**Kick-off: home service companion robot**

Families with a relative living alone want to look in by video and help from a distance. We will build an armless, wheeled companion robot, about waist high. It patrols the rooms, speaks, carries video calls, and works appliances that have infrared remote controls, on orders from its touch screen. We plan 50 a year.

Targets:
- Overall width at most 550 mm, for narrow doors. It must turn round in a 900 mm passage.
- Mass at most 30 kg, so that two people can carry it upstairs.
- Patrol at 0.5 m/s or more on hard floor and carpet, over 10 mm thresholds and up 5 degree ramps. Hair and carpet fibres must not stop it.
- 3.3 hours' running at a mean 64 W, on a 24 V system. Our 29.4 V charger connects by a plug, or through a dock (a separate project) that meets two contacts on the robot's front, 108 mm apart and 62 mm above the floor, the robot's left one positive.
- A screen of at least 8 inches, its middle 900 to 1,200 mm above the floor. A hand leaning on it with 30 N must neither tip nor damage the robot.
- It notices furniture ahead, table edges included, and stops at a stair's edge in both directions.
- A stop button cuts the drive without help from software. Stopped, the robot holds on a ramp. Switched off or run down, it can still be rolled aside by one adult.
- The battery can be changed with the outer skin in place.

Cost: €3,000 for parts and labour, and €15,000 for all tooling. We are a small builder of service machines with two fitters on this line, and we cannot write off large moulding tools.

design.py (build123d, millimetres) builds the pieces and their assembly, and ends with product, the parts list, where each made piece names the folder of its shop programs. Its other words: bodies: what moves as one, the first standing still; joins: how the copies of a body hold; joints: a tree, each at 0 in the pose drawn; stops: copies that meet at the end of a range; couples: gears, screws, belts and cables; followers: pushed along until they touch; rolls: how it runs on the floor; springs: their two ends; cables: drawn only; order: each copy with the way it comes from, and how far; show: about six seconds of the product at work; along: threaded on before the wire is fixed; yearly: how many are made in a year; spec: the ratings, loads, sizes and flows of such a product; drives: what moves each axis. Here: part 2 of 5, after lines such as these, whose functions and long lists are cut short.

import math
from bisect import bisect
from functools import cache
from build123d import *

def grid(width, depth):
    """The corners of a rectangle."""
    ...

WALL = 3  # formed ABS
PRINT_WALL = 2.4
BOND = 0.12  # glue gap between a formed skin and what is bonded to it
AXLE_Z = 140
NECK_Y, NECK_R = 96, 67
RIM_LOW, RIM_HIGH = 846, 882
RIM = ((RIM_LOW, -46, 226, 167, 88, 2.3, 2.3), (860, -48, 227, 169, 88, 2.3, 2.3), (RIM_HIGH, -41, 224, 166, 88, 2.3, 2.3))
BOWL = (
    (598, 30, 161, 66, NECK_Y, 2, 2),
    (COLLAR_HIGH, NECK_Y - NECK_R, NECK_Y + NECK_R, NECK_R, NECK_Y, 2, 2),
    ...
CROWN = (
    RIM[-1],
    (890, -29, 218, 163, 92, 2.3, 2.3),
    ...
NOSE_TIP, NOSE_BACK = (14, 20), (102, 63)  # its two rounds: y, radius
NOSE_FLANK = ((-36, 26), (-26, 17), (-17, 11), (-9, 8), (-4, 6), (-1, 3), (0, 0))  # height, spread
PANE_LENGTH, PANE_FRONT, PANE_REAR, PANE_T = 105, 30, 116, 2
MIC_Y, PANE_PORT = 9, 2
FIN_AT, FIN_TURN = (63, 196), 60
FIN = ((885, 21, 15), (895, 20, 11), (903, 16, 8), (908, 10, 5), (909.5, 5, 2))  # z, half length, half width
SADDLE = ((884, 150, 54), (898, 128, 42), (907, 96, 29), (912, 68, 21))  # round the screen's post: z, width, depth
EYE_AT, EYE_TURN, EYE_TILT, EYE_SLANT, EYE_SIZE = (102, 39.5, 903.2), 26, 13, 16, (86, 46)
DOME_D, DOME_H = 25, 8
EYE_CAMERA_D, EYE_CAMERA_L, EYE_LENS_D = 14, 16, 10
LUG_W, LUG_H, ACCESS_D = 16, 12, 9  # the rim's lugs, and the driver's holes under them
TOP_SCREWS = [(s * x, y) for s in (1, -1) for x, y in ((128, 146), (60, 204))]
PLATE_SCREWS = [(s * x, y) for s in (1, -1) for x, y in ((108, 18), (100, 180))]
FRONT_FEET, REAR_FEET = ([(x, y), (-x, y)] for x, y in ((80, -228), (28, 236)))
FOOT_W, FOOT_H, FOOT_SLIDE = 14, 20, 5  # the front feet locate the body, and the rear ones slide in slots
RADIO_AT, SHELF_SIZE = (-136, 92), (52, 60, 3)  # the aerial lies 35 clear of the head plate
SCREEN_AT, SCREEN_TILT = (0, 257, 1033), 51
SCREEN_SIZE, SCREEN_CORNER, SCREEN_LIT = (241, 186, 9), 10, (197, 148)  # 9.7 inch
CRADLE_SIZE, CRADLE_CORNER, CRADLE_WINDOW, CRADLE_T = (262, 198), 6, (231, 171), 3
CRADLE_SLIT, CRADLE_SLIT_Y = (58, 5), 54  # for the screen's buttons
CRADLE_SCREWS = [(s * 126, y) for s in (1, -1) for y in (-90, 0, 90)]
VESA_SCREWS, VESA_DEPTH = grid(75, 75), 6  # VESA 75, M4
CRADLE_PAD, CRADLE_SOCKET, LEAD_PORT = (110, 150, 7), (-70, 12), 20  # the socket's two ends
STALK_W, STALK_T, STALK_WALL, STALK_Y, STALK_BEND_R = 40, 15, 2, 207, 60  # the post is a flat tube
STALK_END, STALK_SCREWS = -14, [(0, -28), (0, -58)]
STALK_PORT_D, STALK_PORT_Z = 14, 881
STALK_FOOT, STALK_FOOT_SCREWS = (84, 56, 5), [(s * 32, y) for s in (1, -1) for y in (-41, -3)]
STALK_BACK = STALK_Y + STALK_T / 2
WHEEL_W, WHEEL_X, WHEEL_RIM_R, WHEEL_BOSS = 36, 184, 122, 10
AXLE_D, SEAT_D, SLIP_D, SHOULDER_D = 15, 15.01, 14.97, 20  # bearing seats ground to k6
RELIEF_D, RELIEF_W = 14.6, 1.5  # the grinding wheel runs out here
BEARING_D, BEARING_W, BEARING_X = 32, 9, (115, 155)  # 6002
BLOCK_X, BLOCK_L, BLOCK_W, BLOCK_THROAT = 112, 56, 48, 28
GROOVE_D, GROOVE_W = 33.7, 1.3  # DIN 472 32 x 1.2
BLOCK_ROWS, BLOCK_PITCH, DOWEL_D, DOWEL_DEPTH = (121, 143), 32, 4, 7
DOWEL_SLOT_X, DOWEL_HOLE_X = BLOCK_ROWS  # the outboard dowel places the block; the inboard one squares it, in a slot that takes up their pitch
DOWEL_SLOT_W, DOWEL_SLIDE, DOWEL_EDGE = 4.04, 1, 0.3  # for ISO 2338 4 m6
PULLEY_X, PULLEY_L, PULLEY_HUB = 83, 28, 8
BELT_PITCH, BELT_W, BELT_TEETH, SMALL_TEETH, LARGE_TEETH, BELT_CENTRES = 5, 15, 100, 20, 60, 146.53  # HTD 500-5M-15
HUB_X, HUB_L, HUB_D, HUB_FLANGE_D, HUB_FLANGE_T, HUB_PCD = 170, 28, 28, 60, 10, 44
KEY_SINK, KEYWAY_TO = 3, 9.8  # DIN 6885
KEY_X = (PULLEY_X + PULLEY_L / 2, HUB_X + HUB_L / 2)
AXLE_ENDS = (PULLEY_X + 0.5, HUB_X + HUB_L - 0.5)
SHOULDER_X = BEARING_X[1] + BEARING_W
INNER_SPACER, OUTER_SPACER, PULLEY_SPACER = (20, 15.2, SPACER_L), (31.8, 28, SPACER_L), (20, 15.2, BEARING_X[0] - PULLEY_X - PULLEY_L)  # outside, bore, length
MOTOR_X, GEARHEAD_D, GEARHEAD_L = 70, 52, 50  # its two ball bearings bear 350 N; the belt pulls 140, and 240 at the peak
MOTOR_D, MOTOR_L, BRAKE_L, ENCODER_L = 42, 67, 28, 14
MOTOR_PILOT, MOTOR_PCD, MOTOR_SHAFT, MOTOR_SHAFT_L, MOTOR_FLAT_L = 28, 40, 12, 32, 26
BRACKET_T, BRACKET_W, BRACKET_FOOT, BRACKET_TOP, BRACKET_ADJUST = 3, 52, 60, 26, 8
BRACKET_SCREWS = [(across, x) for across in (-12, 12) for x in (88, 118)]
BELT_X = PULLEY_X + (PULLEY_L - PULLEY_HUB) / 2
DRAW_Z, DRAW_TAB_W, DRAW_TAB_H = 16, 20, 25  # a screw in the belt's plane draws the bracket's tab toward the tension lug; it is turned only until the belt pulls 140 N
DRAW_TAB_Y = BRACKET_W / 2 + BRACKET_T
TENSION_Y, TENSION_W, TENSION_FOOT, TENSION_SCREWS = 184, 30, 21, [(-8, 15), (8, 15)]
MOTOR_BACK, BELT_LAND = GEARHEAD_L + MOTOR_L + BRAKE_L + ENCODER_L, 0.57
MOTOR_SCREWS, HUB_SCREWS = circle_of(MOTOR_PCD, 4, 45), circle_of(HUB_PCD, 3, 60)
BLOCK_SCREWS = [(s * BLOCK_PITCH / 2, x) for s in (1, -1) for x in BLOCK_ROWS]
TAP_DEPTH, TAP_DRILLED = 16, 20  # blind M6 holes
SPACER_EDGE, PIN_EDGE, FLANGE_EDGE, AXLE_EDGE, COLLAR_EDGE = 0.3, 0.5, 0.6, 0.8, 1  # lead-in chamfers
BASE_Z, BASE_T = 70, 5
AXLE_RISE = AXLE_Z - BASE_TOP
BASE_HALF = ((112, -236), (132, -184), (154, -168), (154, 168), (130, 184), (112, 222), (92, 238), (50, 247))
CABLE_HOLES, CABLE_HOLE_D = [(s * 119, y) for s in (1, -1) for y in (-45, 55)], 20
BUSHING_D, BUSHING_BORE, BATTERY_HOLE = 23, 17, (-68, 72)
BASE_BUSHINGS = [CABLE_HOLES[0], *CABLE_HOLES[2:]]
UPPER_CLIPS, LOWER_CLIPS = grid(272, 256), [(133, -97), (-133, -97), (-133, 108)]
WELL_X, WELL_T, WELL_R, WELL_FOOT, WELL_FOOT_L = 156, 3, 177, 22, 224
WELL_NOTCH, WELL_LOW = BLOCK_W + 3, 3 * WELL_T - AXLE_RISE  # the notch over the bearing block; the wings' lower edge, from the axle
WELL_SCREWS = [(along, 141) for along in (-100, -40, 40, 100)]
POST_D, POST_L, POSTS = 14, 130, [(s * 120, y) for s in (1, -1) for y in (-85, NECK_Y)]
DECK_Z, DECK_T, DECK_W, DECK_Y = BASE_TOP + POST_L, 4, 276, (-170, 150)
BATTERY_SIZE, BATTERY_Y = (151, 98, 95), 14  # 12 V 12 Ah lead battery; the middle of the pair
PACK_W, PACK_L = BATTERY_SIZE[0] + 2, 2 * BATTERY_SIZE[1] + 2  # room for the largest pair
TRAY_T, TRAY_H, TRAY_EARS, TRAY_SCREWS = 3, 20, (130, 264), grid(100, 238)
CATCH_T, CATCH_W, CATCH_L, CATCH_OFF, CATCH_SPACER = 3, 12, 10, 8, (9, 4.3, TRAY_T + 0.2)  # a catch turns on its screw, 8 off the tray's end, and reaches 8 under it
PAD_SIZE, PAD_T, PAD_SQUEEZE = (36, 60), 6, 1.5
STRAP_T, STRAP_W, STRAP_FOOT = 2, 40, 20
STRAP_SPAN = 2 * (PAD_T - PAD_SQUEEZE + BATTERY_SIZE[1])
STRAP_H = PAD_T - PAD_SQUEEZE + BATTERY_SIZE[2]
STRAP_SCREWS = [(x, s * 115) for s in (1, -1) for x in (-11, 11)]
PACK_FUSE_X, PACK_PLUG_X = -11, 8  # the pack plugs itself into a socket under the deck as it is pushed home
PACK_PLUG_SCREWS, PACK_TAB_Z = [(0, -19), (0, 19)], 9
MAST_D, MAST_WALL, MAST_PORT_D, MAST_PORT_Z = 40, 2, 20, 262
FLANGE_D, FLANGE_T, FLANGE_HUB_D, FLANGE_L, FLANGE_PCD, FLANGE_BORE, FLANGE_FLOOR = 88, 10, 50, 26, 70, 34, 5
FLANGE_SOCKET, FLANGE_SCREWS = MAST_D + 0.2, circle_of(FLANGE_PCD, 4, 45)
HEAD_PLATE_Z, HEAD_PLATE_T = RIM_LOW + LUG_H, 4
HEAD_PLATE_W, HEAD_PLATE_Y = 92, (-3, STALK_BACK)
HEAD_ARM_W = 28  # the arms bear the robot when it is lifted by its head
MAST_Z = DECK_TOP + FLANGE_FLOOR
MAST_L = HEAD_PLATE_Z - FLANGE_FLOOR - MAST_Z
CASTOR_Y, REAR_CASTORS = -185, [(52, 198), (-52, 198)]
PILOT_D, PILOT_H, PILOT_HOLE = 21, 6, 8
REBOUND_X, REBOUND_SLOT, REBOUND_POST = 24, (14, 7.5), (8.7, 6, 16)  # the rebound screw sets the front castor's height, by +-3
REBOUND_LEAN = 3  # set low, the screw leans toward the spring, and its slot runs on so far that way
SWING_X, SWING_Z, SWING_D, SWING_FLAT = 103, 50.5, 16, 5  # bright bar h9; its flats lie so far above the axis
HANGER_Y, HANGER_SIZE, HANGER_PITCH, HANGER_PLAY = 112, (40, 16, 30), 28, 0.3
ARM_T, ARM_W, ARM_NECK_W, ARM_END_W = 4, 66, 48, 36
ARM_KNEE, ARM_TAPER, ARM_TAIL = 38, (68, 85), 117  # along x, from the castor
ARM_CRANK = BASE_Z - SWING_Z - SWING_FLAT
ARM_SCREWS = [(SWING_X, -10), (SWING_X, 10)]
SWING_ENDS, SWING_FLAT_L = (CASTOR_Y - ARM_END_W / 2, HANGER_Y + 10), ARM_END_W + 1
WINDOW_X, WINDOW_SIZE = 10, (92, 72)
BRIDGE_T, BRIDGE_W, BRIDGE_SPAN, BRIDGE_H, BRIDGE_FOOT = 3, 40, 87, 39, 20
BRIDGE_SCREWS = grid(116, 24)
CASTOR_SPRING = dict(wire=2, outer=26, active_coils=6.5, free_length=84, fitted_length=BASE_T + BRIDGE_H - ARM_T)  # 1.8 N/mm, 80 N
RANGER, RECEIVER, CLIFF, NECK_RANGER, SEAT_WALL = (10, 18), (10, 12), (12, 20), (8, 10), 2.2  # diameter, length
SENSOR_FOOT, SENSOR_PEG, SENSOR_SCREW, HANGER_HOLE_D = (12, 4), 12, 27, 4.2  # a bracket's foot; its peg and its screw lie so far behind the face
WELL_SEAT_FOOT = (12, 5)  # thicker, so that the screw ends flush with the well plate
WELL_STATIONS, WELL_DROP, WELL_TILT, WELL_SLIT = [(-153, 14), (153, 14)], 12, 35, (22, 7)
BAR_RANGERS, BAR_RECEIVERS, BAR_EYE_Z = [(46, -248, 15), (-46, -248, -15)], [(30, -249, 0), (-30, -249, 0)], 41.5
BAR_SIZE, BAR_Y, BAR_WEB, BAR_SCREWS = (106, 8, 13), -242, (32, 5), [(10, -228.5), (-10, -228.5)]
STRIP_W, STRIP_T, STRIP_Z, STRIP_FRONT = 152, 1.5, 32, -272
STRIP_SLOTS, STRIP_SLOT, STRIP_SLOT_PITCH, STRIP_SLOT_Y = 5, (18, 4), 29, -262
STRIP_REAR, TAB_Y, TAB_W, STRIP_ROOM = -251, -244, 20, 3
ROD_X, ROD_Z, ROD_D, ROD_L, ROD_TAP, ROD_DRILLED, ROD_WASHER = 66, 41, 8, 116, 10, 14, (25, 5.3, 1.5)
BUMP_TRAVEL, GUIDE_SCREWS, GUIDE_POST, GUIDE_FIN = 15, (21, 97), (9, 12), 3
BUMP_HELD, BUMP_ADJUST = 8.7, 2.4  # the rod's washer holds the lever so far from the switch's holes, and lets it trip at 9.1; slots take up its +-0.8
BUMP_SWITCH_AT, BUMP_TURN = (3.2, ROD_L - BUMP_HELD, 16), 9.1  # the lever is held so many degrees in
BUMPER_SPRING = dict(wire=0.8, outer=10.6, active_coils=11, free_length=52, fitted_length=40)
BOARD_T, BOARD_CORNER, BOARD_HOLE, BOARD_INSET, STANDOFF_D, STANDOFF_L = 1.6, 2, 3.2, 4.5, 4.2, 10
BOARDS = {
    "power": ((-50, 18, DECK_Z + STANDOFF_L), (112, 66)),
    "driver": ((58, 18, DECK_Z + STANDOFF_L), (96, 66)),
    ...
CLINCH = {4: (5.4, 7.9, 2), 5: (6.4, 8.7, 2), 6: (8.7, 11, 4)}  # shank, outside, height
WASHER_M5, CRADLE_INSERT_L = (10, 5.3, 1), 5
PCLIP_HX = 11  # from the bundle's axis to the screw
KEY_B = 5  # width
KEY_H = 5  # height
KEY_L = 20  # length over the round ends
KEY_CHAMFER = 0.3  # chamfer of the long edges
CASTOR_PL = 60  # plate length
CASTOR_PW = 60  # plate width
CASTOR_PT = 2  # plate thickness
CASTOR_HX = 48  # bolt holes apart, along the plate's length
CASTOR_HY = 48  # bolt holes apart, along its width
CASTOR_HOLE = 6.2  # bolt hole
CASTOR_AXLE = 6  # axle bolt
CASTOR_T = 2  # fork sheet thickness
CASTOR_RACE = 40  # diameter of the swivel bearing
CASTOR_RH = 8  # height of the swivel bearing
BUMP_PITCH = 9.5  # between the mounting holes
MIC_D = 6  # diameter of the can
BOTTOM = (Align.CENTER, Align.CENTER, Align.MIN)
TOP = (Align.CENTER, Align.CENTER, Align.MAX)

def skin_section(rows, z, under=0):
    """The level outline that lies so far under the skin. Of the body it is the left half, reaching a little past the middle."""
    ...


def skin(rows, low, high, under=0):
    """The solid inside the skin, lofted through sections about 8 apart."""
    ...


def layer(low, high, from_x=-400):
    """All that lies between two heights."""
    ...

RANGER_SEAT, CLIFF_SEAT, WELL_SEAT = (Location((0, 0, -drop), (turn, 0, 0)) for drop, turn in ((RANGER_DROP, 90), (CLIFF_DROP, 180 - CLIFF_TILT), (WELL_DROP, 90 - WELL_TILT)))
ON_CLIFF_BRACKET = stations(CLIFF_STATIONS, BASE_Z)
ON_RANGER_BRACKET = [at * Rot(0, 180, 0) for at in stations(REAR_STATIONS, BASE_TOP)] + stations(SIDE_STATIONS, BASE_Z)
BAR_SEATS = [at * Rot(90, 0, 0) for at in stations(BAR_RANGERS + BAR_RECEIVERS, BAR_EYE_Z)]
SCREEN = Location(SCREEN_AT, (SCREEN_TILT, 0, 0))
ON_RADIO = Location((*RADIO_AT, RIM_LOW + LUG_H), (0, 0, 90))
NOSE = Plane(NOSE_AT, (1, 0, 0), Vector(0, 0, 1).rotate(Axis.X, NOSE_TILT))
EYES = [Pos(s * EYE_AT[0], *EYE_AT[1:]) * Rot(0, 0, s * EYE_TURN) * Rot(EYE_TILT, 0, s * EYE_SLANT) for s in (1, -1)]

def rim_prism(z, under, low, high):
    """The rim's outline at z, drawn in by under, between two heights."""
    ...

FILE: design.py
def make_head_rim():
    """The head's frame: the formed bowl is bonded under it, and head plate and head top are screwed to its lugs."""
    with BuildPart() as lugs:
        with BuildSketch(Plane.XY.offset(RIM_LOW)):
            for x, y in TOP_SCREWS + PLATE_SCREWS:
                SlotCenterPoint((1.3 * x, NECK_Y + 1.3 * (y - NECK_Y)), (x, y), LUG_W)
        extrude(amount=LUG_H)
        with Locations(ON_RADIO * Pos(0, -12)):
            Box(*SHELF_SIZE, align=(Align.CENTER, Align.MIN, Align.MAX))  # the radio's shelf
        add(rim_prism(RIM_LOW, 0.5, RIM_LOW - 1, RIM_HIGH), mode=Mode.INTERSECT)
    with BuildPart() as ledge:  # closes the head top's notch behind the screen's post
        with Locations((0, STALK_BACK + 1, RIM_HIGH)):
            Box(STALK_W, LUG_W, PRINT_WALL, align=(Align.CENTER, Align.MIN, Align.MAX))
        add(rim_prism(RIM_HIGH, 1, RIM_LOW, RIM_HIGH + 1), mode=Mode.INTERSECT)
    with BuildPart() as rim:
        add(skin(RIM, RIM_LOW, RIM_HIGH))
        add(skin(BOWL, RIM_LOW - 3, RIM_LOW, WALL + BOND))
        add(skin(RIM, RIM_LOW + 2, RIM_HIGH + 1, PRINT_WALL), mode=Mode.SUBTRACT)
        add(rim_prism(RIM_LOW, 10, RIM_LOW - 5, RIM_LOW + 5), mode=Mode.SUBTRACT)
        add([lugs.part, ledge.part])
        for places, d in ((TOP_SCREWS, 4), (PLATE_SCREWS, 2.8)):
            with Locations([(x, y, RIM_LOW) for x, y in places]):
                Cylinder(d / 2, 3 * LUG_H, mode=Mode.SUBTRACT)
    return rim.part


@cache
def crown(under=0):
    """The head's dome, or the room under it."""
    sections = []
    for z, front, rear, half, widest, *fullness in CROWN:
        row = (front + under / 2, rear - under / 2, half - under * 0.7, widest, *fullness)
        sections.append(skin_section(((z - under, *row), (z + 9, *row)), z - under))
    return Solid.make_loft(sections)


def nose(under=0):
    """The wedge on the dome, whose flanks sweep out into it."""
    (tip_y, tip_r), (back_y, back_r) = NOSE_TIP, NOSE_BACK
    flank = Vector(1, 0).rotate(Axis.Z, -math.degrees(math.asin((back_r - tip_r) / (back_y - tip_y))))
    with BuildPart() as wedge:
        for z, spread in NOSE_FLANK:
            small, large = tip_r + spread - under, back_r + spread - under
            a, b = flank * small + (0, tip_y), flank * large + (0, back_y)
            with BuildSketch(NOSE.offset(z - 1.7 * under)):
                with BuildLine():
                    ThreePointArc((-a.X, a.Y), (0, tip_y - small), a)
                    Line(a, b)
                    ThreePointArc(b, (0, back_y + large), (-b.X, b.Y))
                    Line((-b.X, b.Y), (-a.X, a.Y))
                make_face()
        loft()
    return wedge.part


def pane_outline(grow=0):
    with BuildSketch() as pane:
        Polygon((-PANE_FRONT / 2, 0), (PANE_FRONT / 2, 0), (PANE_REAR / 2, PANE_LENGTH), (-PANE_REAR / 2, PANE_LENGTH), align=None)
        if grow:
            offset(amount=grow, kind=Kind.INTERSECTION)
        fillet(pane.vertices().group_by(Axis.Y)[0], 9)
        fillet(pane.vertices().group_by(Axis.Y)[-1], 2)
    return pane.sketch


def eye_prism(place, grow=0):
    with BuildPart() as prism:
        with BuildSketch(Plane(place)):
            Ellipse(EYE_SIZE[0] / 2 + grow, EYE_SIZE[1] / 2 + grow)
        extrude(amount=12, both=True)
    return prism.part


def make_head_top():
    with BuildPart() as fin:
        for z, length, width in FIN:
            with BuildSketch(Plane((*FIN_AT, z))):
                Ellipse(length, width, rotation=FIN_TURN)
        loft()
    with BuildPart() as saddle:
        for z, width, depth in SADDLE:
            with BuildSketch(Plane((0, STALK_BACK - depth / 2, z))):
                RectangleRounded(width, depth, depth / 3)
        loft()
    with BuildPart() as bosses:
        with Locations([(x, y, HEAD_PLATE_Z) for x, y in TOP_SCREWS]):
            Cylinder(4.5, 60, align=BOTTOM)
            Cylinder(1.4, 12, align=BOTTOM, mode=Mode.SUBTRACT)
        add(crown(1) + layer(RIM_LOW, RIM_HIGH), mode=Mode.INTERSECT)
    lip = PRINT_WALL + 0.4
    with BuildPart() as top:
        add(crown())
        add(nose() & rim_prism(RIM_HIGH, 1, RIM_HIGH + 1, 950))
        add([fin.part, fin.part.mirror(Plane.YZ)])
        add(saddle.part)
        add(rim_prism(RIM_HIGH, lip, RIM_HIGH - 5, RIM_HIGH))
        add(rim_prism(RIM_HIGH, lip + 2, RIM_HIGH - 6, RIM_HIGH - 1), mode=Mode.SUBTRACT)
        add(crown(PRINT_WALL) & rim_prism(RIM_HIGH, lip + 2.2, RIM_HIGH - 2, 950), mode=Mode.SUBTRACT)
        add(nose(PRINT_WALL) & layer(RIM_HIGH + 6, 950), mode=Mode.SUBTRACT)
        add(bosses.part)
        with Locations((0, STALK_BACK, RIM_HIGH)):  # open to the rear, so that the top comes off with the screen in place
            Box(STALK_W + 1, 2 * STALK_T + 1, 80, mode=Mode.SUBTRACT)
        extrude(NOSE * pane_outline(0.2), amount=PANE_T, both=True, mode=Mode.SUBTRACT)
        with BuildSketch(NOSE):  # window for the infrared emitters
            add(pane_outline(-5))
            Rectangle(PANE_REAR, 4 * MIC_Y, mode=Mode.SUBTRACT)
        extrude(amount=-8, mode=Mode.SUBTRACT)
        with Locations(NOSE.location * Pos(0, MIC_Y, -PANE_T)):  # the microphone's seat
            Cylinder(MIC_D / 2 + 2, 4, align=TOP)
            Cylinder(MIC_D / 2 + 0.1, 12, mode=Mode.SUBTRACT)
        for place in EYES:
            add(eye_prism(place, 0.2) - crown(1), mode=Mode.SUBTRACT)
        with Locations(EYES):
            Cylinder(EYE_CAMERA_D / 2 + 2.7, 20, mode=Mode.SUBTRACT)
    return top.part


def make_head_panel():
    with BuildPart() as pane:
        extrude(pane_outline(), amount=PANE_T)
        with Locations((0, MIC_Y)):
            Hole(PANE_PORT / 2)
    return pane.part


@cache
def make_left_eye_bezel():
    """An oval plate let into the head, with the dome's seat and a barrel for the camera."""
    with BuildPart() as bezel:
        add((eye_prism(EYES[0]) & crown(-0.7)) - crown(0.9))
        with Locations(EYES[0] * Pos(0, 0, 1.5)):
            Cylinder(DOME_D / 2 + 0.5, 1.6, align=TOP)
            Cylinder(EYE_CAMERA_D / 2 + 2.5, 14, align=TOP)
            Cylinder(EYE_LENS_D / 2 + 0.5, 40, mode=Mode.SUBTRACT)
        with Locations(EYES[0]):
            Cylinder(EYE_CAMERA_D / 2 + 0.1, 20, align=TOP, mode=Mode.SUBTRACT)
    return bezel.part


def make_right_eye_bezel():
    with BuildPart() as bezel:
        mirror(make_left_eye_bezel(), about=Plane.YZ)
    return bezel.part


def make_eye_dome():
    radius = (DOME_D**2 / 4 + DOME_H**2) / (2 * DOME_H)
    with BuildPart() as dome:
        with Locations((0, 0, DOME_H - radius)):
            Sphere(radius)
            Sphere(radius - 1.5, mode=Mode.SUBTRACT)
        split(bisect_by=Plane.XY)
    return dome.part


# ================================================================ Touch screen: z = 0 is the glass, and y runs up it
CRADLE_SEAM = -SCREEN_SIZE[2]
STALK_SINK = CRADLE_PAD[2] + STALK_T / 2 - CRADLE_SEAM  # the post's middle lies so far behind the glass
STALK_START, STALK_TIP = Vector(0, STALK_Y, HEAD_PLATE_Z + HEAD_PLATE_T + 1), (SCREEN * Pos(0, STALK_END, -STALK_SINK)).position
STALK_ARM = (STALK_TIP.Y - STALK_Y) / math.cos(math.radians(SCREEN_TILT))  # the post's two legs, to the corner
STALK_RISE = STALK_TIP.Z - STALK_START.Z - STALK_ARM * math.sin(math.radians(SCREEN_TILT))
STALK_HOLES = [(x, STALK_Y + y) for x, y in STALK_FOOT_SCREWS]


def make_cradle_bezel():
    with BuildPart() as bezel:
        with BuildSketch(Plane.XY.offset(CRADLE_SEAM)):
            RectangleRounded(*CRADLE_SIZE, CRADLE_CORNER)
            RectangleRounded(*CRADLE_WINDOW, 2, mode=Mode.SUBTRACT)
        extrude(amount=CRADLE_T - CRADLE_SEAM)
        chamfer(bezel.faces().sort_by(Axis.Z)[-1].inner_wires()[0].edges(), CRADLE_T - 1)
        fillet(bezel.faces().sort_by(Axis.Z)[-1].outer_wire().edges(), CRADLE_T)
        with BuildSketch(Plane.XY.offset(CRADLE_SEAM)):
            RectangleRounded(SCREEN_SIZE[0] + 1, SCREEN_SIZE[1] + 1, SCREEN_CORNER)
        extrude(amount=0.2 - CRADLE_SEAM, mode=Mode.SUBTRACT)
        chamfer(bezel.faces().sort_by(Axis.Z)[0].edges(), PIN_EDGE)
        with BuildSketch(Plane.YZ.shift_origin((0, CRADLE_SLIT_Y, CRADLE_SEAM / 2))):
            SlotOverall(*CRADLE_SLIT)
        extrude(amount=-CRADLE_SIZE[0], mode=Mode.SUBTRACT)
        with Locations([(x, y, CRADLE_SEAM) for x, y in CRADLE_SCREWS]):
            Cylinder(1.15, 8, align=BOTTOM, mode=Mode.SUBTRACT)
    return bezel.part


def make_cradle_back():
    """The screen is screwed to it, and the post into its socket, from whose end the lead goes to the screen."""
    (mouth, end), floor = CRADLE_SOCKET, STALK_T / 2 - STALK_SINK
    with BuildPart() as back:
        with BuildSketch(Plane.XY.offset(CRADLE_SEAM)):
            RectangleRounded(*CRADLE_SIZE, CRADLE_CORNER)
        extrude(amount=-CRADLE_T)
        fillet(back.faces().sort_by(Axis.Z)[0].edges(), 1.5)
        with BuildSketch(Plane.XY.offset(CRADLE_SEAM)):
            RectangleRounded(*CRADLE_PAD[:2], 15)
        extrude(amount=-CRADLE_PAD[2])
        chamfer(back.faces().sort_by(Axis.Z)[0].edges(), 2)
        with Locations((0, (mouth + end) / 2, floor)):
            Box(STALK_W + 3 * CRADLE_T, end - mouth, STALK_T + CRADLE_T + 0.5, align=TOP)
        fillet(back.faces().sort_by(Axis.Z)[0].edges().sort_by(Axis.Y)[1:], CRADLE_T)
        with Locations((0, mouth, floor)):
            Box(STALK_W + 0.6, end - mouth - CRADLE_T, STALK_T + 0.5, align=(Align.CENTER, Align.MIN, Align.MAX), mode=Mode.SUBTRACT)
        with BuildSketch(Plane.XY.offset(floor)):
            with Locations((0, mouth)):
                Trapezoid(STALK_W + 2.6, 2, 45, align=(Align.CENTER, Align.MIN))  # lead-in
        extrude(amount=-STALK_T - 0.5, mode=Mode.SUBTRACT)
        with BuildSketch(Plane.XY.offset(floor)):
            with Locations((0, STALK_END + LEAD_PORT / 2 + 1)):
                RectangleRounded(LEAD_PORT, LEAD_PORT, 4)
        extrude(amount=CRADLE_PAD[2], mode=Mode.SUBTRACT)
        for places, d in ((CRADLE_SCREWS, 3.2), (VESA_SCREWS + STALK_SCREWS, 4.4)):
            with Locations(places):
                Hole(d / 2)
        with Locations([(x, y, CRADLE_SEAM) for x, y in STALK_SCREWS]):
            Hole(2.5, CRADLE_INSERT_L)
        with Locations([(x, y, -STALK_SINK) for x, y in STALK_SCREWS]):
            Cylinder(ACCESS_D / 2, STALK_T, align=TOP, mode=Mode.SUBTRACT)
    return back.part


def make_screen_post():
    """Its origin is the middle of its lower end. The screen's lead runs inside it."""
    with BuildPart() as post:
        with BuildLine(Plane.YZ):
            FilletPolyline((0, 0), (0, STALK_RISE), tuple(STALK_TIP - STALK_START)[1:], radius=STALK_BEND_R)
        with BuildSketch():
            RectangleRounded(STALK_W, STALK_T, 2 * STALK_WALL)
            RectangleRounded(STALK_W - 2 * STALK_WALL, STALK_T - 2 * STALK_WALL, STALK_WALL, mode=Mode.SUBTRACT)
        sweep()
        with Locations([Pos(-STALK_START) * SCREEN * Pos(x, y, -STALK_SINK) for x, y in STALK_SCREWS]):
            Cylinder(2.25, 2 * STALK_T, mode=Mode.SUBTRACT)
            Cylinder(ACCESS_D / 2, STALK_T, align=TOP, mode=Mode.SUBTRACT)  # the screws' heads pass the rear wall, and clamp the front one
        with Locations(Location((0, 0, STALK_PORT_Z - STALK_START.Z), (90, 0, 0))):
            Cylinder(STALK_PORT_D / 2, STALK_T, align=BOTTOM, mode=Mode.SUBTRACT)
    return post.part


def make_post_foot():
    """The post is welded into its notch."""
    with BuildPart() as foot:
        with BuildSketch():
            with Locations((0, STALK_T / 2)):
                RectangleRounded(*STALK_FOOT[:2], 6, align=(Align.CENTER, Align.MAX))
            Rectangle(STALK_W + 0.2, STALK_T + 0.2, mode=Mode.SUBTRACT)
            with Locations(STALK_FOOT_SCREWS):
                Circle(2.75, mode=Mode.SUBTRACT)
        extrude(amount=STALK_FOOT[2])
    return foot.part


# ================================================================ Wheel drive
def blind_thread(d, pitch, tapped, drilled):
    """What drill and tap take out below z = 0."""
    core = (d - pitch) / 2
    with BuildPart() as hole:
        with BuildSketch(Plane.XZ):
            Polygon((0, 0), (0, -drilled - core * math.tan(math.radians(20))), (core, -drilled), (core, -tapped), (d / 2, -tapped), (d / 2, 0), align=None)
        revolve(axis=Axis.Z)
    return hole.part


def bent_strip(plane, middle_line, thickness, width):
    """Sheet bent along a line of corners, with an inside radius of one thickness."""
    with BuildPart() as strip:
        with BuildSketch(plane):
            with BuildLine():
                FilletPolyline(middle_line, radius=1.5 * thickness)
            trace(line_width=thickness)
        extrude(amount=width / 2, both=True)
    return strip.part


def hat_strip(plane, span, height, foot, thickness, width):
    """A hat section with that room under it."""
    leg, low, high = (span + thickness) / 2, thickness / 2, height + thickness / 2
    half = [(leg, high), (leg, low), (span / 2 + foot, low)]
    return bent_strip(plane, [(-x, z) for x, z in half[::-1]] + half, thickness, width)


def make_bearing_block():
    """On AXLE. Both bearings go in from outboard, against one shoulder."""
    with BuildPart() as block:
        with BuildSketch(Plane.XY.offset(BLOCK_X)):
            Circle(BLOCK_W / 2)
            Rectangle(BLOCK_W, AXLE_RISE, align=(Align.CENTER, Align.MAX))
            Circle(BLOCK_THROAT / 2, mode=Mode.SUBTRACT)
        extrude(amount=BLOCK_L)
        with Locations((0, 0, BEARING_X[0])):
            Cylinder(BEARING_D / 2, BLOCK_L, align=BOTTOM, mode=Mode.SUBTRACT)  # H7
        chamfer(block.faces().sort_by(Axis.Z)[-1].inner_wires()[0].edges(), PIN_EDGE)
        with Locations((0, 0, SHOULDER_X)):
            Cylinder(GROOVE_D / 2, GROOVE_W, align=BOTTOM, mode=Mode.SUBTRACT)
        with Locations([Location((across, -AXLE_RISE, x), (90, 0, 0)) for across, x in BLOCK_SCREWS]):
            add(blind_thread(6, 1, TAP_DEPTH, TAP_DRILLED), mode=Mode.SUBTRACT)
        with Locations(Location((0, -AXLE_RISE, DOWEL_HOLE_X), (90, 0, 0))):
            add(blind_thread(DOWEL_D, 0.2, DOWEL_DEPTH, DOWEL_DEPTH + 1), mode=Mode.SUBTRACT)
        with BuildSketch(Plane.XZ.offset(AXLE_RISE)):
            with Locations((0, DOWEL_SLOT_X)):
                SlotCenterToCenter(DOWEL_SLIDE, DOWEL_SLOT_W, rotation=90)
        extrude(amount=-DOWEL_DEPTH, mode=Mode.SUBTRACT)
        mouths = block.faces().sort_by(Axis.Y)[0].inner_wires().edges()
        chamfer(mouths.filter_by_position(Axis.X, -DOWEL_D, DOWEL_D), DOWEL_EDGE)
    return block.part


def make_axle():
    (inner, outer), relief = AXLE_ENDS, SHOULDER_X - RELIEF_W
    with BuildPart() as axle:
        for start, end, d in ((inner, BEARING_X[0] - 1, SLIP_D), (BEARING_X[0] - 1, relief, SEAT_D), (relief, SHOULDER_X, RELIEF_D), (SHOULDER_X, HUB_X, SHOULDER_D), (HUB_X, outer, SLIP_D)):
            with Locations((0, 0, start)):
                Cylinder(d / 2, end - start, align=BOTTOM)
        ends = axle.edges().filter_by(GeomType.CIRCLE).sort_by(Axis.Z)
        chamfer([ends[0], ends[-1]], AXLE_EDGE)
        with Locations(Location((0, 0, inner), (180, 0, 0)), Location((0, 0, outer))):
            add(blind_thread(6, 1, TAP_DEPTH, TAP_DRILLED), mode=Mode.SUBTRACT)
        with BuildSketch(Plane.YZ.offset(AXLE_D / 2 - KEY_SINK)):
            with Locations([(0, x) for x in KEY_X]):
                SlotOverall(KEY_L, KEY_B, rotation=90)
        extrude(amount=KEY_B, mode=Mode.SUBTRACT)
    return axle.part


def sleeve(outside, bore, length, edge=0):
    with BuildPart() as ring:
        Cylinder(outside / 2, length, align=BOTTOM)
        Hole(bore / 2)
        if edge:
            chamfer(ring.edges().filter_by(GeomType.CIRCLE), edge)
    return ring.part


def make_inner_spacer():
    return sleeve(*INNER_SPACER, SPACER_EDGE)


def make_outer_spacer():
    return sleeve(*OUTER_SPACER, SPACER_EDGE)


def make_pulley_spacer():
    return sleeve(*PULLEY_SPACER)


def make_wheel_hub():
    with BuildPart() as hub:
        Cylinder(HUB_FLANGE_D / 2, HUB_FLANGE_T, align=BOTTOM)
        Cylinder(HUB_D / 2, HUB_L, align=BOTTOM)
        Hole(AXLE_D / 2)  # H7
        ends = hub.edges().filter_by(GeomType.CIRCLE).group_by(Axis.Z)
        chamfer(ends[0] + ends[-1], FLANGE_EDGE)
        Box(KEYWAY_TO, KEY_B, HUB_L, align=(Align.MIN, Align.CENTER, Align.MIN), mode=Mode.SUBTRACT)
        with Locations(HUB_SCREWS):
            Hole(2.5)  # M5
    return hub.part


def make_motor_bracket():
    """Stands on the base, and slides along its slots: the tension screw draws the belt tight, and four screws from below lock it."""
    middle, belt_x = BRACKET_T / 2, BELT_X - MOTOR_X
    with BuildPart() as bracket:
        add(bent_strip(Plane.XZ, [(middle, AXLE_RISE + BRACKET_TOP), (middle, middle), (BRACKET_FOOT, middle)], BRACKET_T, BRACKET_W))
        fillet(bracket.edges().filter_by(Axis.X).group_by(Axis.Z)[-1], 14)
        fillet(bracket.edges().filter_by(Axis.Z).group_by(Axis.X)[-1], 5)
        add(bent_strip(Plane.YZ.offset(belt_x), [(0, middle), (DRAW_TAB_Y + middle, middle), (DRAW_TAB_Y + middle, DRAW_TAB_H)], BRACKET_T, DRAW_TAB_W))
        with BuildSketch(Plane.YZ.shift_origin((0, 0, AXLE_RISE))):
            Circle(MOTOR_PILOT / 2 + 0.15)
            with Locations(MOTOR_SCREWS):
                Circle(2.75)
        with BuildSketch(Plane((belt_x, DRAW_TAB_Y, DRAW_Z), z_dir=(0, 1, 0))):
            Circle(CLINCH[5][0] / 2)
        with BuildSketch():
            with Locations([(x - MOTOR_X, across) for across, x in BRACKET_SCREWS]):
                Circle(CLINCH[5][0] / 2)
        extrude(amount=BRACKET_T, mode=Mode.SUBTRACT)
    return bracket.part


def make_tension_lug():
    middle = BRACKET_T / 2
    with BuildPart() as lug:
        add(bent_strip(Plane.YZ, [(middle, DRAW_TAB_H), (middle, middle), (TENSION_FOOT, middle)], BRACKET_T, TENSION_W))
        fillet(lug.edges().filter_by(Axis.Y).group_by(Axis.Z)[-1] + lug.edges().filter_by(Axis.Z).group_by(Axis.Y)[-1], 4)
        with BuildSketch(Plane((0, 0, DRAW_Z), z_dir=(0, 1, 0))):
            Circle(3)
        with BuildSketch():
            with Locations(TENSION_SCREWS):
                Circle(2.25)
        extrude(amount=BRACKET_T, mode=Mode.SUBTRACT)
    return lug.part


# ================================================================ Chassis
def both_sides(places):
    """Places (along y, x) of the left drive, and those of the right one, which is the same turned half round."""
    return [(s * x, s * along) for s in (1, -1) for along, x in places]


def spots(places, points):
    """The x and y of these points of each placed piece."""
    return [tuple((at * Pos(p)).position)[:2] for at in places for p in points]


def board_holes(name):
    width, depth = BOARDS[name][1]
    return grid(width - 2 * BOARD_INSET, depth - 2 * BOARD_INSET)


def standoffs(*names):
    return [Vector(BOARDS[name][0]) + (x, y, -STANDOFF_L) for name in names for x, y in board_holes(name)]


DECK_BOARDS = ("power", "driver", "controller", "computer")
BELT_SLOTS = both_sides([(BELT_CENTRES + across, x) for across, x in BRACKET_SCREWS])
BASE_DOWELS = both_sides([(0, x) for x in BLOCK_ROWS])
STRAP_HOLES, TRAY_HOLES = ([(x, BATTERY_Y + y) for x, y in places] for places in (STRAP_SCREWS, TRAY_SCREWS))
HANGER_ENDS = (-HANGER_Y, HANGER_Y)
ON_CASTOR = [Location((x, y, BASE_Z), (0, 0, -90)) for x, y in [(0, CASTOR_Y), *REAR_CASTORS]]
CASTOR_SCREWS = grid(CASTOR_HX, CASTOR_HY)
PEG_HOLES, SENSOR_HOLES = (spots(ON_CLIFF_BRACKET + ON_RANGER_BRACKET, [(0, y)]) for y in (SENSOR_PEG, SENSOR_SCREW))
WELL_M4 = [(along, up + SENSOR_SCREW) for along, up in WELL_STATIONS]
STRAP_M3, DECK_M3 = (spots([Pos(PACK_PLUG_X, y)], PACK_PLUG_SCREWS) for y in (0, BATTERY_Y))
BRIDGE_HOLES = [(WINDOW_X + x, CASTOR_Y + y) for x, y in BRIDGE_SCREWS]
CLIP_HOLES = [(x + out * math.copysign(PCLIP_HX, x), y) for out, clips in ((1, UPPER_CLIPS), (-1, LOWER_CLIPS)) for x, y in clips]
LUG_HOLES = both_sides([(TENSION_Y + y, BELT_X + x) for x, y in TENSION_SCREWS])
CATCH_HOLES = [(0, BATTERY_Y + s * (TRAY_EARS[1] / 2 + CATCH_OFF)) for s in (-1, 1)]
BASE_M4 = both_sides(WELL_SCREWS) + BRIDGE_HOLES + CLIP_HOLES + LUG_HOLES + SENSOR_HOLES + BAR_SCREWS + CATCH_HOLES
SWING_HOLES = [(SWING_X + x, y) for x, y in grid(HANGER_PITCH, 2 * HANGER_Y)]
BASE_M5 = SWING_HOLES + spots(ON_CASTOR[1:], CASTOR_SCREWS)
ARM_HOLES = [(x, CASTOR_Y + y) for x, y in ARM_SCREWS]
HANGER_HOLES = [(s * ROD_X, TAB_Y + y) for s in (1, -1) for y in GUIDE_SCREWS]

def make_base_plate():
    with BuildPart() as base:
        with BuildSketch() as outline:
            Polygon(*BASE_HALF, *[(-x, y) for x, y in BASE_HALF[::-1]], align=None)
            fillet(outline.vertices(), 10)
            with Locations((WINDOW_X, CASTOR_Y)):
                RectangleRounded(*WINDOW_SIZE, 3, mode=Mode.SUBTRACT)
            with Locations((0, BATTERY_Y)):  # the battery pack comes out downward through this hatch
                RectangleRounded(PACK_W + 2 * TRAY_T + 2, PACK_L + 4, 3, mode=Mode.SUBTRACT)
                RectangleRounded(STRAP_W + 4, STRAP_SPAN + 2 * STRAP_FOOT + 3, 3, mode=Mode.SUBTRACT)
            with Locations(BELT_SLOTS):
                SlotCenterToCenter(BRACKET_ADJUST, 5.5, rotation=90, mode=Mode.SUBTRACT)
            with Locations(REAR_FEET):
                SlotCenterToCenter(FOOT_SLIDE, 5.5, rotation=90, mode=Mode.SUBTRACT)
            for places, d in ((BASE_BUSHINGS, CABLE_HOLE_D), (both_sides(BLOCK_SCREWS) + POSTS, 6.6), (FRONT_FEET, 5.5), (BASE_DOWELS, DOWEL_D), (BASE_M4, 4), (BASE_M5, 5),
                              (TRAY_HOLES, CLINCH[6][0]), (HANGER_HOLES + PEG_HOLES, HANGER_HOLE_D)):
                with Locations(places):
                    Circle(d / 2, mode=Mode.SUBTRACT)
        extrude(amount=BASE_T)
    return base.part


def make_well_plate():
    """Closes the wheel well, and carries two cliff sensors on its inner side. Toward the tyre it is smooth."""
    middle = WELL_T / 2
    with BuildPart() as well:
        add(bent_strip(Plane.XZ, [(-middle, AXLE_RISE + WELL_R + 1), (-middle, middle), (-WELL_FOOT, middle)], WELL_T, 2 * WELL_R + 2))
        with BuildSketch(Plane.YZ.shift_origin((0, 0, AXLE_RISE))):
            Circle(WELL_R)
            with Locations((0, WELL_LOW)):
                Rectangle(2 * WELL_R, WELL_R, align=(Align.CENTER, Align.MAX), mode=Mode.SUBTRACT)
            Rectangle(WELL_FOOT_L, 2 * AXLE_RISE + 2)
            SlotCenterPoint((0, -AXLE_RISE), (0, 0), WELL_NOTCH, mode=Mode.SUBTRACT)
            with Locations(WELL_M4):
                Circle(2, mode=Mode.SUBTRACT)
            with Locations(WELL_STATIONS):
                with Locations((0, SENSOR_PEG)):
                    Circle(HANGER_HOLE_D / 2, mode=Mode.SUBTRACT)
                with Locations((0, -(WELL_DROP + middle) / math.tan(math.radians(WELL_TILT)))):
                    SlotOverall(*WELL_SLIT, rotation=90, mode=Mode.SUBTRACT)
        extrude(amount=WELL_FOOT + 1, both=True, mode=Mode.INTERSECT)
        with Locations([(x - WELL_X, along) for along, x in WELL_SCREWS]):
            Hole(2.25)
    return well.part


def make_deck_post():
    with BuildPart() as post:
        Cylinder(POST_D / 2, POST_L, align=BOTTOM)
        chamfer(post.edges().filter_by(GeomType.CIRCLE), PIN_EDGE)
        with Locations(Rot(180, 0, 0), Pos(0, 0, POST_L)):
            add(blind_thread(6, 1, TAP_DEPTH, TAP_DRILLED), mode=Mode.SUBTRACT)
    return post.part


def make_deck():
    with BuildPart() as deck:
        with BuildSketch():
            with Locations((0, sum(DECK_Y) / 2)):
                RectangleRounded(DECK_W, DECK_Y[1] - DECK_Y[0], 40)
            flange = [(x, NECK_Y + y) for x, y in FLANGE_SCREWS]
            for places, d in ((CABLE_HOLES + [BATTERY_HOLE], CABLE_HOLE_D), (POSTS + flange, 6.6), (DECK_M3, 3), ([(p.X, p.Y) for p in standoffs(*DECK_BOARDS)], STANDOFF_D)):
                with Locations(places):
                    Circle(d / 2, mode=Mode.SUBTRACT)
            with Locations([BOARDS[name][0][:2] for name in DECK_BOARDS]):
                with GridLocations(0, 14, 1, 3):
                    SlotOverall(50, 6, mode=Mode.SUBTRACT)  # air rises past the boards
        extrude(amount=DECK_T)
    return deck.part


def make_battery_tray():
    """Closes the hatch from below."""
    side, middle = (PACK_W + TRAY_T) / 2, TRAY_T / 2
    with BuildPart() as tray:
        add(bent_strip(Plane.XZ, [(-side, TRAY_H), (-side, middle), (side, middle), (side, TRAY_H)], TRAY_T, PACK_L))
        with BuildSketch():
            RectangleRounded(*TRAY_EARS, 8)
            for places, d in ((STRAP_SCREWS, CLINCH[4][0]), (TRAY_SCREWS, 6.6)):
                with Locations(places):
                    Circle(d / 2, mode=Mode.SUBTRACT)
        extrude(amount=TRAY_T)
    return tray.part


def make_tray_catch():
    """Turned in under the tray's end, it holds the pack while the tray's screws are out."""
    with BuildPart() as catch:
        with BuildSketch():
            SlotCenterPoint((CATCH_L / 2, 0), (CATCH_L, 0), CATCH_W)
            Circle(2.2, mode=Mode.SUBTRACT)
        extrude(amount=-CATCH_T)
    return catch.part


def make_catch_spacer():
    return sleeve(*CATCH_SPACER)


def make_battery_pad():
    with BuildPart() as pad:
        with BuildSketch():
            RectangleRounded(*PAD_SIZE, 5)
        extrude(amount=PAD_T)
    return pad.part


def make_battery_strap():
    with BuildPart() as strap:
        add(hat_strip(Plane.YZ, STRAP_SPAN, STRAP_H, STRAP_FOOT, STRAP_T, STRAP_W))
        with Locations(STRAP_SCREWS):
            Hole(2.4)
        with Locations(STRAP_M3):
            Hole(1.5)
    return strap.part


def make_mast():
    with BuildPart() as mast:
        add(sleeve(MAST_D, MAST_D - 2 * MAST_WALL, MAST_L))
        with Locations(Location((0, 0, MAST_PORT_Z - MAST_Z), (90, 0, 0))):
            Cylinder(MAST_PORT_D / 2, MAST_D, align=BOTTOM, mode=Mode.SUBTRACT)  # the head's leads come out here
    return mast.part


def make_mast_flange():
    with BuildPart() as flange:
        Cylinder(FLANGE_D / 2, FLANGE_T, align=BOTTOM)
        Cylinder(FLANGE_HUB_D / 2, FLANGE_L, align=BOTTOM)
        with Locations((0, 0, FLANGE_L)):
            CounterBoreHole(FLANGE_BORE / 2, FLANGE_SOCKET / 2, FLANGE_L - FLANGE_FLOOR)
        ends = flange.edges().filter_by(GeomType.CIRCLE).group_by(Axis.Z)
        chamfer(ends[0] + ends[-1], FLANGE_EDGE)
        with Locations(FLANGE_SCREWS):
            Hole(3)  # M6
    return flange.part


def make_head_plate():
    with BuildPart() as plate:
        with BuildSketch() as outline:
            with Locations((0, sum(HEAD_PLATE_Y) / 2)):
                RectangleRounded(HEAD_PLATE_W, HEAD_PLATE_Y[1] - HEAD_PLATE_Y[0], 12)
            for x, y in PLATE_SCREWS:
                SlotCenterPoint((x / 2, (y + NECK_Y) / 2), (x, y), HEAD_ARM_W)
            fillet([v for v in outline.vertices() if abs(v.Y - NECK_Y) < 60], 8)
            flange = [(x, NECK_Y + y) for x, y in FLANGE_SCREWS]
            for places, d in (([(0, NECK_Y)], CABLE_HOLE_D), (flange, 6.6), (PLATE_SCREWS, 4), (STALK_HOLES, CLINCH[5][0]), ([(p.X, p.Y) for p in standoffs("head")], STANDOFF_D)):
                with Locations(places):
                    Circle(d / 2, mode=Mode.SUBTRACT)
        extrude(amount=HEAD_PLATE_T)
    return plate.part


# ================================================================ Front castor
def make_castor_arm():
    """Cranked down from the castor's plate, whose middle is its origin, to the shaft under the base."""
    middle, (neck, end) = ARM_T / 2, ARM_TAPER
    half = [(0, ARM_NECK_W / 2), (neck, ARM_NECK_W / 2), (end, ARM_END_W / 2), (ARM_TAIL - ARM_T, ARM_END_W / 2), (ARM_TAIL, ARM_END_W / 2 - ARM_T)]
    with BuildPart() as arm:
        add(bent_strip(Plane.XZ, [(-ARM_W, middle), (ARM_KNEE, middle), (ARM_KNEE + ARM_CRANK, middle - ARM_CRANK), (ARM_TAIL + 1, middle - ARM_CRANK)], ARM_T, ARM_W + 2))
        with BuildSketch():
            RectangleRounded(ARM_W, ARM_W, 5)
            Polygon(*[(x, -y) for x, y in half], *half[::-1], align=None)
        extrude(amount=2 * ARM_CRANK, both=True, mode=Mode.INTERSECT)
        for places, d in ((CASTOR_SCREWS, CLINCH[6][0]), ([(0, 0)], PILOT_HOLE), ([(REBOUND_X, 0)], REBOUND_POST[0]), (ARM_SCREWS, 6.6)):
            with Locations(places):
                Hole(d / 2)
    return arm.part


def make_castor_shaft():
    """The arm is screwed on its flat."""
    front, rear = SWING_ENDS
    with BuildPart() as shaft:
        with Locations((0, 0, front)):
            Cylinder(SWING_D / 2, rear - front, align=BOTTOM)
        chamfer(shaft.edges().filter_by(GeomType.CIRCLE), AXLE_EDGE)
        with Locations((SWING_FLAT, 0, front)):
            Box(SWING_D, SWING_D, 2 * SWING_FLAT_L, align=(Align.MIN, Align.CENTER, Align.CENTER), mode=Mode.SUBTRACT)
        with Locations([Location((0, 0, y), (0, 90, 0)) for _, y in ARM_HOLES]):
            Hole(3)  # M6
    return shaft.part


def make_shaft_hanger():
    """A plain nylon bearing for the castor shaft, whose axis is its origin; its top lies on the base."""
    top = BASE_Z - SWING_Z
    with BuildPart() as hanger:
        with Locations((0, 0, top)):
            Box(*HANGER_SIZE, align=TOP)
        fillet(hanger.edges().filter_by(Axis.Z), 3)
        with Locations(Rot(90, 0, 0)):
            Cylinder(SWING_D / 2 + 5, HANGER_SIZE[1])
            Hole((SWING_D + HANGER_PLAY) / 2)
        chamfer(hanger.edges(Select.LAST).filter_by(GeomType.CIRCLE), PIN_EDGE)
        with GridLocations(HANGER_PITCH, 0, 2, 1):
            Hole(2.75)
    return hanger.part


def make_spring_bridge():
    """Spans the window in the base, seats the spring, and stops the rebound screw's pad."""
    with BuildPart() as bridge:
        add(hat_strip(Plane.XZ, BRIDGE_SPAN, BRIDGE_H, BRIDGE_FOOT, BRIDGE_T, BRIDGE_W))
        with Locations((-WINDOW_X, 0)):
            Hole(PILOT_HOLE / 2)
        with Locations(BRIDGE_SCREWS):
            Hole(2.4)
        with BuildSketch(Plane((REBOUND_X - REBOUND_LEAN - WINDOW_X + REBOUND_SLOT[0] / 2, 0, BRIDGE_H))):
            SlotCenterToCenter(*REBOUND_SLOT)
        extrude(amount=BRIDGE_T, mode=Mode.SUBTRACT)
    return bridge.part


def make_spring_pilot():
    with BuildPart() as pilot:
        Cylinder(PILOT_D / 2, PILOT_H, align=BOTTOM)
        chamfer(pilot.edges().sort_by(Axis.Z)[-1], 2)
        Cylinder(PILOT_HOLE / 2 - 0.15, BRIDGE_T, align=TOP)
        chamfer(pilot.edges().sort_by(Axis.Z)[0], PIN_EDGE)
    return pilot.part


def coil(spring):
    return sleeve(spring["outer"], spring["outer"] - 2 * spring["wire"], spring["fitted_length"])


def make_castor_spring():
    return coil(CASTOR_SPRING)


# ================================================================ Foot strip, which is the bumper, and the sensors' brackets
def make_foot_strip():
    """Its origin lies under the back of its two tabs."""
    middle, radius, front = STRIP_T / 2, 1.5 * STRIP_T, STRIP_FRONT - TAB_Y + 2 * STRIP_T
    with BuildPart() as strip:
        with BuildSketch(Plane.YZ):
            with BuildLine():
                FilletPolyline((-middle, ROD_Z - STRIP_Z + 8), (-middle, middle), (front, middle), radius=radius)
                hem = TangentArc((front, middle), (front, middle - 2 * radius), tangent=(-1, 0))
                Line(hem @ 1, hem @ 1 + (4 * STRIP_T, 0))
            trace(line_width=STRIP_T)
        extrude(amount=STRIP_W / 2, both=True)
        with BuildSketch():
            with Locations((0, STRIP_REAR - TAB_Y)):
                RectangleRounded(STRIP_W - 2 * TAB_W, 40, 3, align=(Align.CENTER, Align.MIN))  # room for the castor
            with Locations((0, STRIP_SLOT_Y - TAB_Y)):
                with GridLocations(STRIP_SLOT_PITCH, 0, STRIP_SLOTS, 1):
                    SlotOverall(*STRIP_SLOT)
        extrude(amount=40, mode=Mode.SUBTRACT)
        with Locations([(s * ROD_X, 0, ROD_Z - STRIP_Z) for s in (1, -1)]):
            Cylinder(2.75, 6, rotation=(90, 0, 0), mode=Mode.SUBTRACT)
    return strip.part


def make_bumper_rod():
    with BuildPart() as rod:
        Cylinder(ROD_D / 2, ROD_L, align=TOP)
        chamfer(rod.edges().filter_by(GeomType.CIRCLE), SPACER_EDGE)
        with Locations(Location(), Location((0, 0, -ROD_L), (180, 0, 0))):
            add(blind_thread(5, 0.8, ROD_TAP, ROD_DRILLED), mode=Mode.SUBTRACT)
    return rod.part


def make_bumper_guide():
    """Hangs on two posts, astride the castor arm; guides one rod, seats its spring and carries its switch. The origin is the rod's front end."""
    top, (switch_x, switch_y, switch_z) = BASE_Z - ROD_Z, BUMP_SWITCH_AT
    pocket, pocket_r = BUMPER_SPRING["fitted_length"], BUMPER_SPRING["outer"] / 2 + 0.4
    with BuildPart() as guide:
        with Locations(Location((0, BUMP_TRAVEL, 0), (-90, 0, 0))):
            Cylinder(ROD_D / 2 + 2.5, ROD_L - BUMP_TRAVEL, align=BOTTOM)
            Cylinder(pocket_r + 2, pocket + 2 - BUMP_TRAVEL, align=BOTTOM)
        with Locations([(0, y) for y in GUIDE_SCREWS]):
            Box(*GUIDE_POST, top, align=BOTTOM)
        with Locations((switch_x, GUIDE_SCREWS[1])):
            Box(GUIDE_FIN, ROD_L - 2 - GUIDE_SCREWS[1], top, align=(Align.MAX, Align.MIN, Align.MIN))
        with Locations(Rot(90, 0, 0)):
            CounterBoreHole(ROD_D / 2 + 0.2, pocket_r, pocket, ROD_L)
        with Locations([(0, y, top) for y in GUIDE_SCREWS]):
            Hole(1.4, 12.5)
        with BuildSketch(Plane.YZ.offset(switch_x)):
            with Locations([(switch_y, switch_z + s * BUMP_PITCH / 2) for s in (1, -1)]):
                SlotCenterToCenter(BUMP_ADJUST, 2.3)
        extrude(amount=-GUIDE_FIN, mode=Mode.SUBTRACT)
    return guide.part


def make_bumper_spring():
    return coil(BUMPER_SPRING)


def seat_on_foot(seat, d, foot=SENSOR_FOOT):
    """Hangs from z = 0 by a screw and a peg, and holds a sensor of that diameter."""
    width, thickness = foot
    middle = seat * Pos(0, 0, -2 - d / 2)
    crest = (middle * Pos(0, d / 2)).position
    with BuildPart() as bracket:
        with BuildSketch():
            SlotCenterPoint((0, (crest.Y + SENSOR_SCREW) / 2), (0, SENSOR_SCREW), width)
        extrude(amount=-thickness)
        with Locations((0, crest.Y)):
            Box(8, 6, 2 - crest.Z, align=TOP)
        with Locations(middle):
            Cylinder(d / 2 + SEAT_WALL, d)
            Cylinder(d / 2 + 0.1, 2 * d, mode=Mode.SUBTRACT)
        with Locations(middle * Pos(0, 0, d / 2)):
            Cone(d / 2, d / 2 + FLANGE_EDGE, FLANGE_EDGE, align=TOP, mode=Mode.SUBTRACT)
        with Locations((0, SENSOR_PEG)):
            Cylinder(HANGER_HOLE_D / 2 - 0.15, WELL_T, align=BOTTOM)
        chamfer(bracket.edges().sort_by(Axis.Z)[-1], PIN_EDGE)
        with Locations((0, SENSOR_SCREW)):
            Hole(2.2)
    return bracket.part


def make_sensor_bracket():
    return seat_on_foot(RANGER_SEAT, RANGER[0])


def make_cliff_bracket():
    return seat_on_foot(CLIFF_SEAT, CLIFF[0])


def make_well_bracket():
    return seat_on_foot(WELL_SEAT, CLIFF[0], WELL_SEAT_FOOT)


def make_sensor_bar():
    """Hangs from the base's front edge, above the foot strip's way and ahead of the castor's sweep."""
    back = BAR_Y + BAR_SIZE[1] / 2
    front = back - BAR_WEB[1]
    with BuildPart() as bar:
        with Locations((0, BAR_Y, BAR_EYE_Z)):
            Box(*BAR_SIZE)
        fillet(bar.edges().filter_by(Axis.Y), 4)
        with Locations((0, front, BASE_Z)):
            Box(*BAR_WEB, BASE_Z - BAR_EYE_Z, align=(Align.CENTER, Align.MIN, Align.MAX))
            Box(BAR_WEB[0], BAR_SCREWS[0][1] + 5 - front, SENSOR_FOOT[1], align=(Align.CENTER, Align.MIN, Align.MAX))
        with Locations(BAR_SEATS):
            Hole(RANGER[0] / 2 + 0.1, RANGER[1])
        chamfer([edge for mouth in bar.faces().sort_by(Axis.Y)[0].inner_wires() for edge in mouth.edges()], SPACER_EDGE)
        with Locations([(x, y, BASE_Z) for x, y in BAR_SCREWS]):
            Hole(2.2)
    return bar.part


def make_gear_motor():
    with BuildPart() as motor:
        Cylinder(GEARHEAD_D / 2, GEARHEAD_L, align=TOP)
        Cylinder(MOTOR_D / 2, GEARHEAD_L + MOTOR_L, align=TOP)
        Cylinder(MOTOR_D / 2 - 1, MOTOR_BACK - ENCODER_L, align=TOP)  # the brake
        Cylinder(MOTOR_D / 2 - 2, MOTOR_BACK, align=TOP)  # the encoder's cap
        Cylinder(MOTOR_PILOT / 2, 2.5, align=BOTTOM)
        with Locations((0, 0, -MOTOR_BACK)):
            Box(6, 16, 5, align=TOP)  # eight-way plug
        with Locations(MOTOR_SCREWS):
            Hole(2.5, 8)
        Hole(MOTOR_SHAFT / 2 + 0.05, 8)
    return motor.part


def make_motor_shaft():
    with BuildPart() as shaft:
        with Locations((0, 0, MOTOR_SHAFT_L)):
            Cylinder(MOTOR_SHAFT / 2, MOTOR_SHAFT_L + 8, align=TOP)
        chamfer(shaft.edges().sort_by(Axis.Z)[-1], 0.4)
        with Locations((MOTOR_SHAFT / 2, 0, MOTOR_SHAFT_L)):
            Box(2, MOTOR_SHAFT, MOTOR_FLAT_L, align=TOP, mode=Mode.SUBTRACT)
    return shaft.part


def pitch_radius(teeth):
    return teeth * BELT_PITCH / math.tau


def pulley(teeth, hub_d, bore, screw, keyway=0):
    """HTD 5M with two flanges; the hub's end is on z = 0."""
    tip = pitch_radius(teeth) - BELT_LAND
    with BuildPart() as wheel:
        Cylinder(hub_d / 2, PULLEY_HUB, align=BOTTOM)
        with Locations((0, 0, PULLEY_HUB), (0, 0, PULLEY_L - 1.5)):
            Cylinder(tip + 2.4, 1.5, align=BOTTOM)
        with Locations([Rot(0, 0, a) * Location((0, 0, PULLEY_HUB / 2), (0, 90, 0)) for a in (0, 90)]):
            Cylinder(screw / 2, hub_d, align=BOTTOM, mode=Mode.SUBTRACT)
        with BuildSketch(Plane.XY.offset(PULLEY_HUB + 1.5)):
            Circle(tip)
            with PolarLocations(tip, teeth):
                SlotOverall(4.3, 3.2, mode=Mode.SUBTRACT)
        extrude(amount=BELT_W + 2)
        Hole(bore / 2)
        if keyway:
            Box(KEYWAY_TO, keyway, PULLEY_L, align=(Align.MIN, Align.CENTER, Align.MIN), mode=Mode.SUBTRACT)
    return wheel.part


def make_large_pulley():
    return pulley(LARGE_TEETH, 50, AXLE_D, 6, KEY_B)


def make_small_pulley():
    return pulley(SMALL_TEETH, 23, MOTOR_SHAFT, 4)


def make_belt():
    """Round the large pulley at the origin and the small one along x."""
    large, small = pitch_radius(LARGE_TEETH), pitch_radius(SMALL_TEETH)
    touch = Vector(0, 1).rotate(Axis.Z, -math.degrees(math.asin((large - small) / BELT_CENTRES)))

    def loop(out):
        a, b = touch * (large + out), touch * (small + out) + (BELT_CENTRES, 0)
        with BuildLine() as line:
            RadiusArc((-large - out, 0), a, large + out)
            Line(a, b)
            ThreePointArc(b, (BELT_CENTRES + small + out, 0), (b.X, -b.Y))
            Line((b.X, -b.Y), (a.X, -a.Y))
            RadiusArc((a.X, -a.Y), (-large - out, 0), large + out)
        return line.wire()

    cords = loop(0)
    first = cords.param_at_point((-large, 0))
    teeth = []
    for t in ((first + k / BELT_TEETH) % 1 for k in range(BELT_TEETH)):
        inward = (cords % t).cross(Vector(0, 0, 1))
        teeth.append(Plane(cords @ t, inward if inward.dot(cords @ t) < 0 else -inward, (0, 0, 1)).location * Pos(1, 0))
    with BuildPart() as belt:
        with BuildSketch():
            add(Face(loop(1.2), [loop(-BELT_LAND)]))
            with Locations(teeth):
                Circle(1.45)
        extrude(amount=BELT_W / 2, both=True)
    return belt.part


def make_bearing_inner():
    return sleeve(20.4, AXLE_D, BEARING_W, 0.3)


def make_bearing_outer():
    return sleeve(BEARING_D, 20.6, BEARING_W, 0.3)


def make_circlip():
    with BuildPart() as clip:
        with BuildSketch():
            Circle(GROOVE_D / 2)
            with Locations((0, -0.6)):
                Circle(GROOVE_D / 2 - 2.6, mode=Mode.SUBTRACT)
            Rectangle(6.6, GROOVE_D, align=(Align.CENTER, Align.MAX), mode=Mode.SUBTRACT)
            with Locations((-5.5, -12.8), (5.5, -12.8)):
                Circle(2.4)
                Circle(1.25, mode=Mode.SUBTRACT)
        extrude(amount=1.2)
    return clip.part


def make_key():
    with BuildPart() as key:
        with BuildSketch():
            SlotOverall(KEY_L, KEY_B)
        extrude(amount=KEY_H)
        chamfer(key.faces().sort_by(Axis.Z)[0].edges() + key.faces().sort_by(Axis.Z)[-1].edges(), KEY_CHAMFER)
    return key.part


def make_wheel():
    """Ribbed nylon disc; z = 0 is the middle of the tread."""
    with BuildPart() as wheel:
        Cylinder(WHEEL_RIM_R, WHEEL_W - 4)
        Hole(WHEEL_RIM_R - 3)
        with Locations((0, 0, HUB_X + HUB_FLANGE_T + WHEEL_BOSS - WHEEL_X)):
            Cylinder(WHEEL_RIM_R - 1, 3, align=TOP)
            Cylinder(HUB_FLANGE_D / 2 + 4, WHEEL_BOSS, align=TOP)
            with PolarLocations(76, 10):
                Box(88, 2.5, 18, align=TOP)
        Hole(HUB_D / 2 + 0.1)
        with Locations(HUB_SCREWS):
            Hole(2.75)
    return wheel.part


def make_tyre():
    with BuildPart() as tyre:
        with BuildSketch(Plane.XZ) as section:
            with Locations((AXLE_Z, 0)):
                Rectangle(AXLE_Z - WHEEL_RIM_R, WHEEL_W, align=(Align.MAX, Align.CENTER))
                fillet(section.vertices().group_by(Axis.X)[-1], 8)
                with GridLocations(0, 11, 1, 2):
                    Rectangle(5, 2.5, mode=Mode.SUBTRACT)
        revolve(axis=Axis.Z)
    return tyre.part


def make_castor_plate():
    with BuildPart() as plate:
        with Locations((0, 0, -CASTOR_PT / 2)):
            Box(CASTOR_PL, CASTOR_PW, CASTOR_PT)
        fillet(plate.edges().filter_by(Axis.Z), 2.5 * CASTOR_PT)
        with GridLocations(CASTOR_HX, CASTOR_HY, 2, 2):
            Hole(CASTOR_HOLE / 2)
        with Locations((0, 0, -CASTOR_PT)):  # upper ball race
            Cone(0.36 * CASTOR_RACE, 0.46 * CASTOR_RACE, 0.45 * CASTOR_RH, rotation=(180, 0, 0), align=(Align.CENTER, Align.CENTER, Align.MIN))
        floor = CASTOR_PT + CASTOR_RH + CASTOR_T
        with Locations((0, 0, -floor / 2 - 0.2)):  # king pin, riveted under the fork
            Cylinder(CASTOR_AXLE / 2 + 1, floor + 0.4 - CASTOR_PT)
        with Locations((0, 0, -floor - 0.2)):
            Cone(0.8 * CASTOR_AXLE + 1, 0.6 * CASTOR_AXLE, 0.3 * CASTOR_AXLE, rotation=(180, 0, 0), align=(Align.CENTER, Align.CENTER, Align.MIN))
        Cylinder(0.8 * CASTOR_AXLE, CASTOR_PT, mode=Mode.SUBTRACT)  # the pin's head lies sunk in the plate
    return plate.part
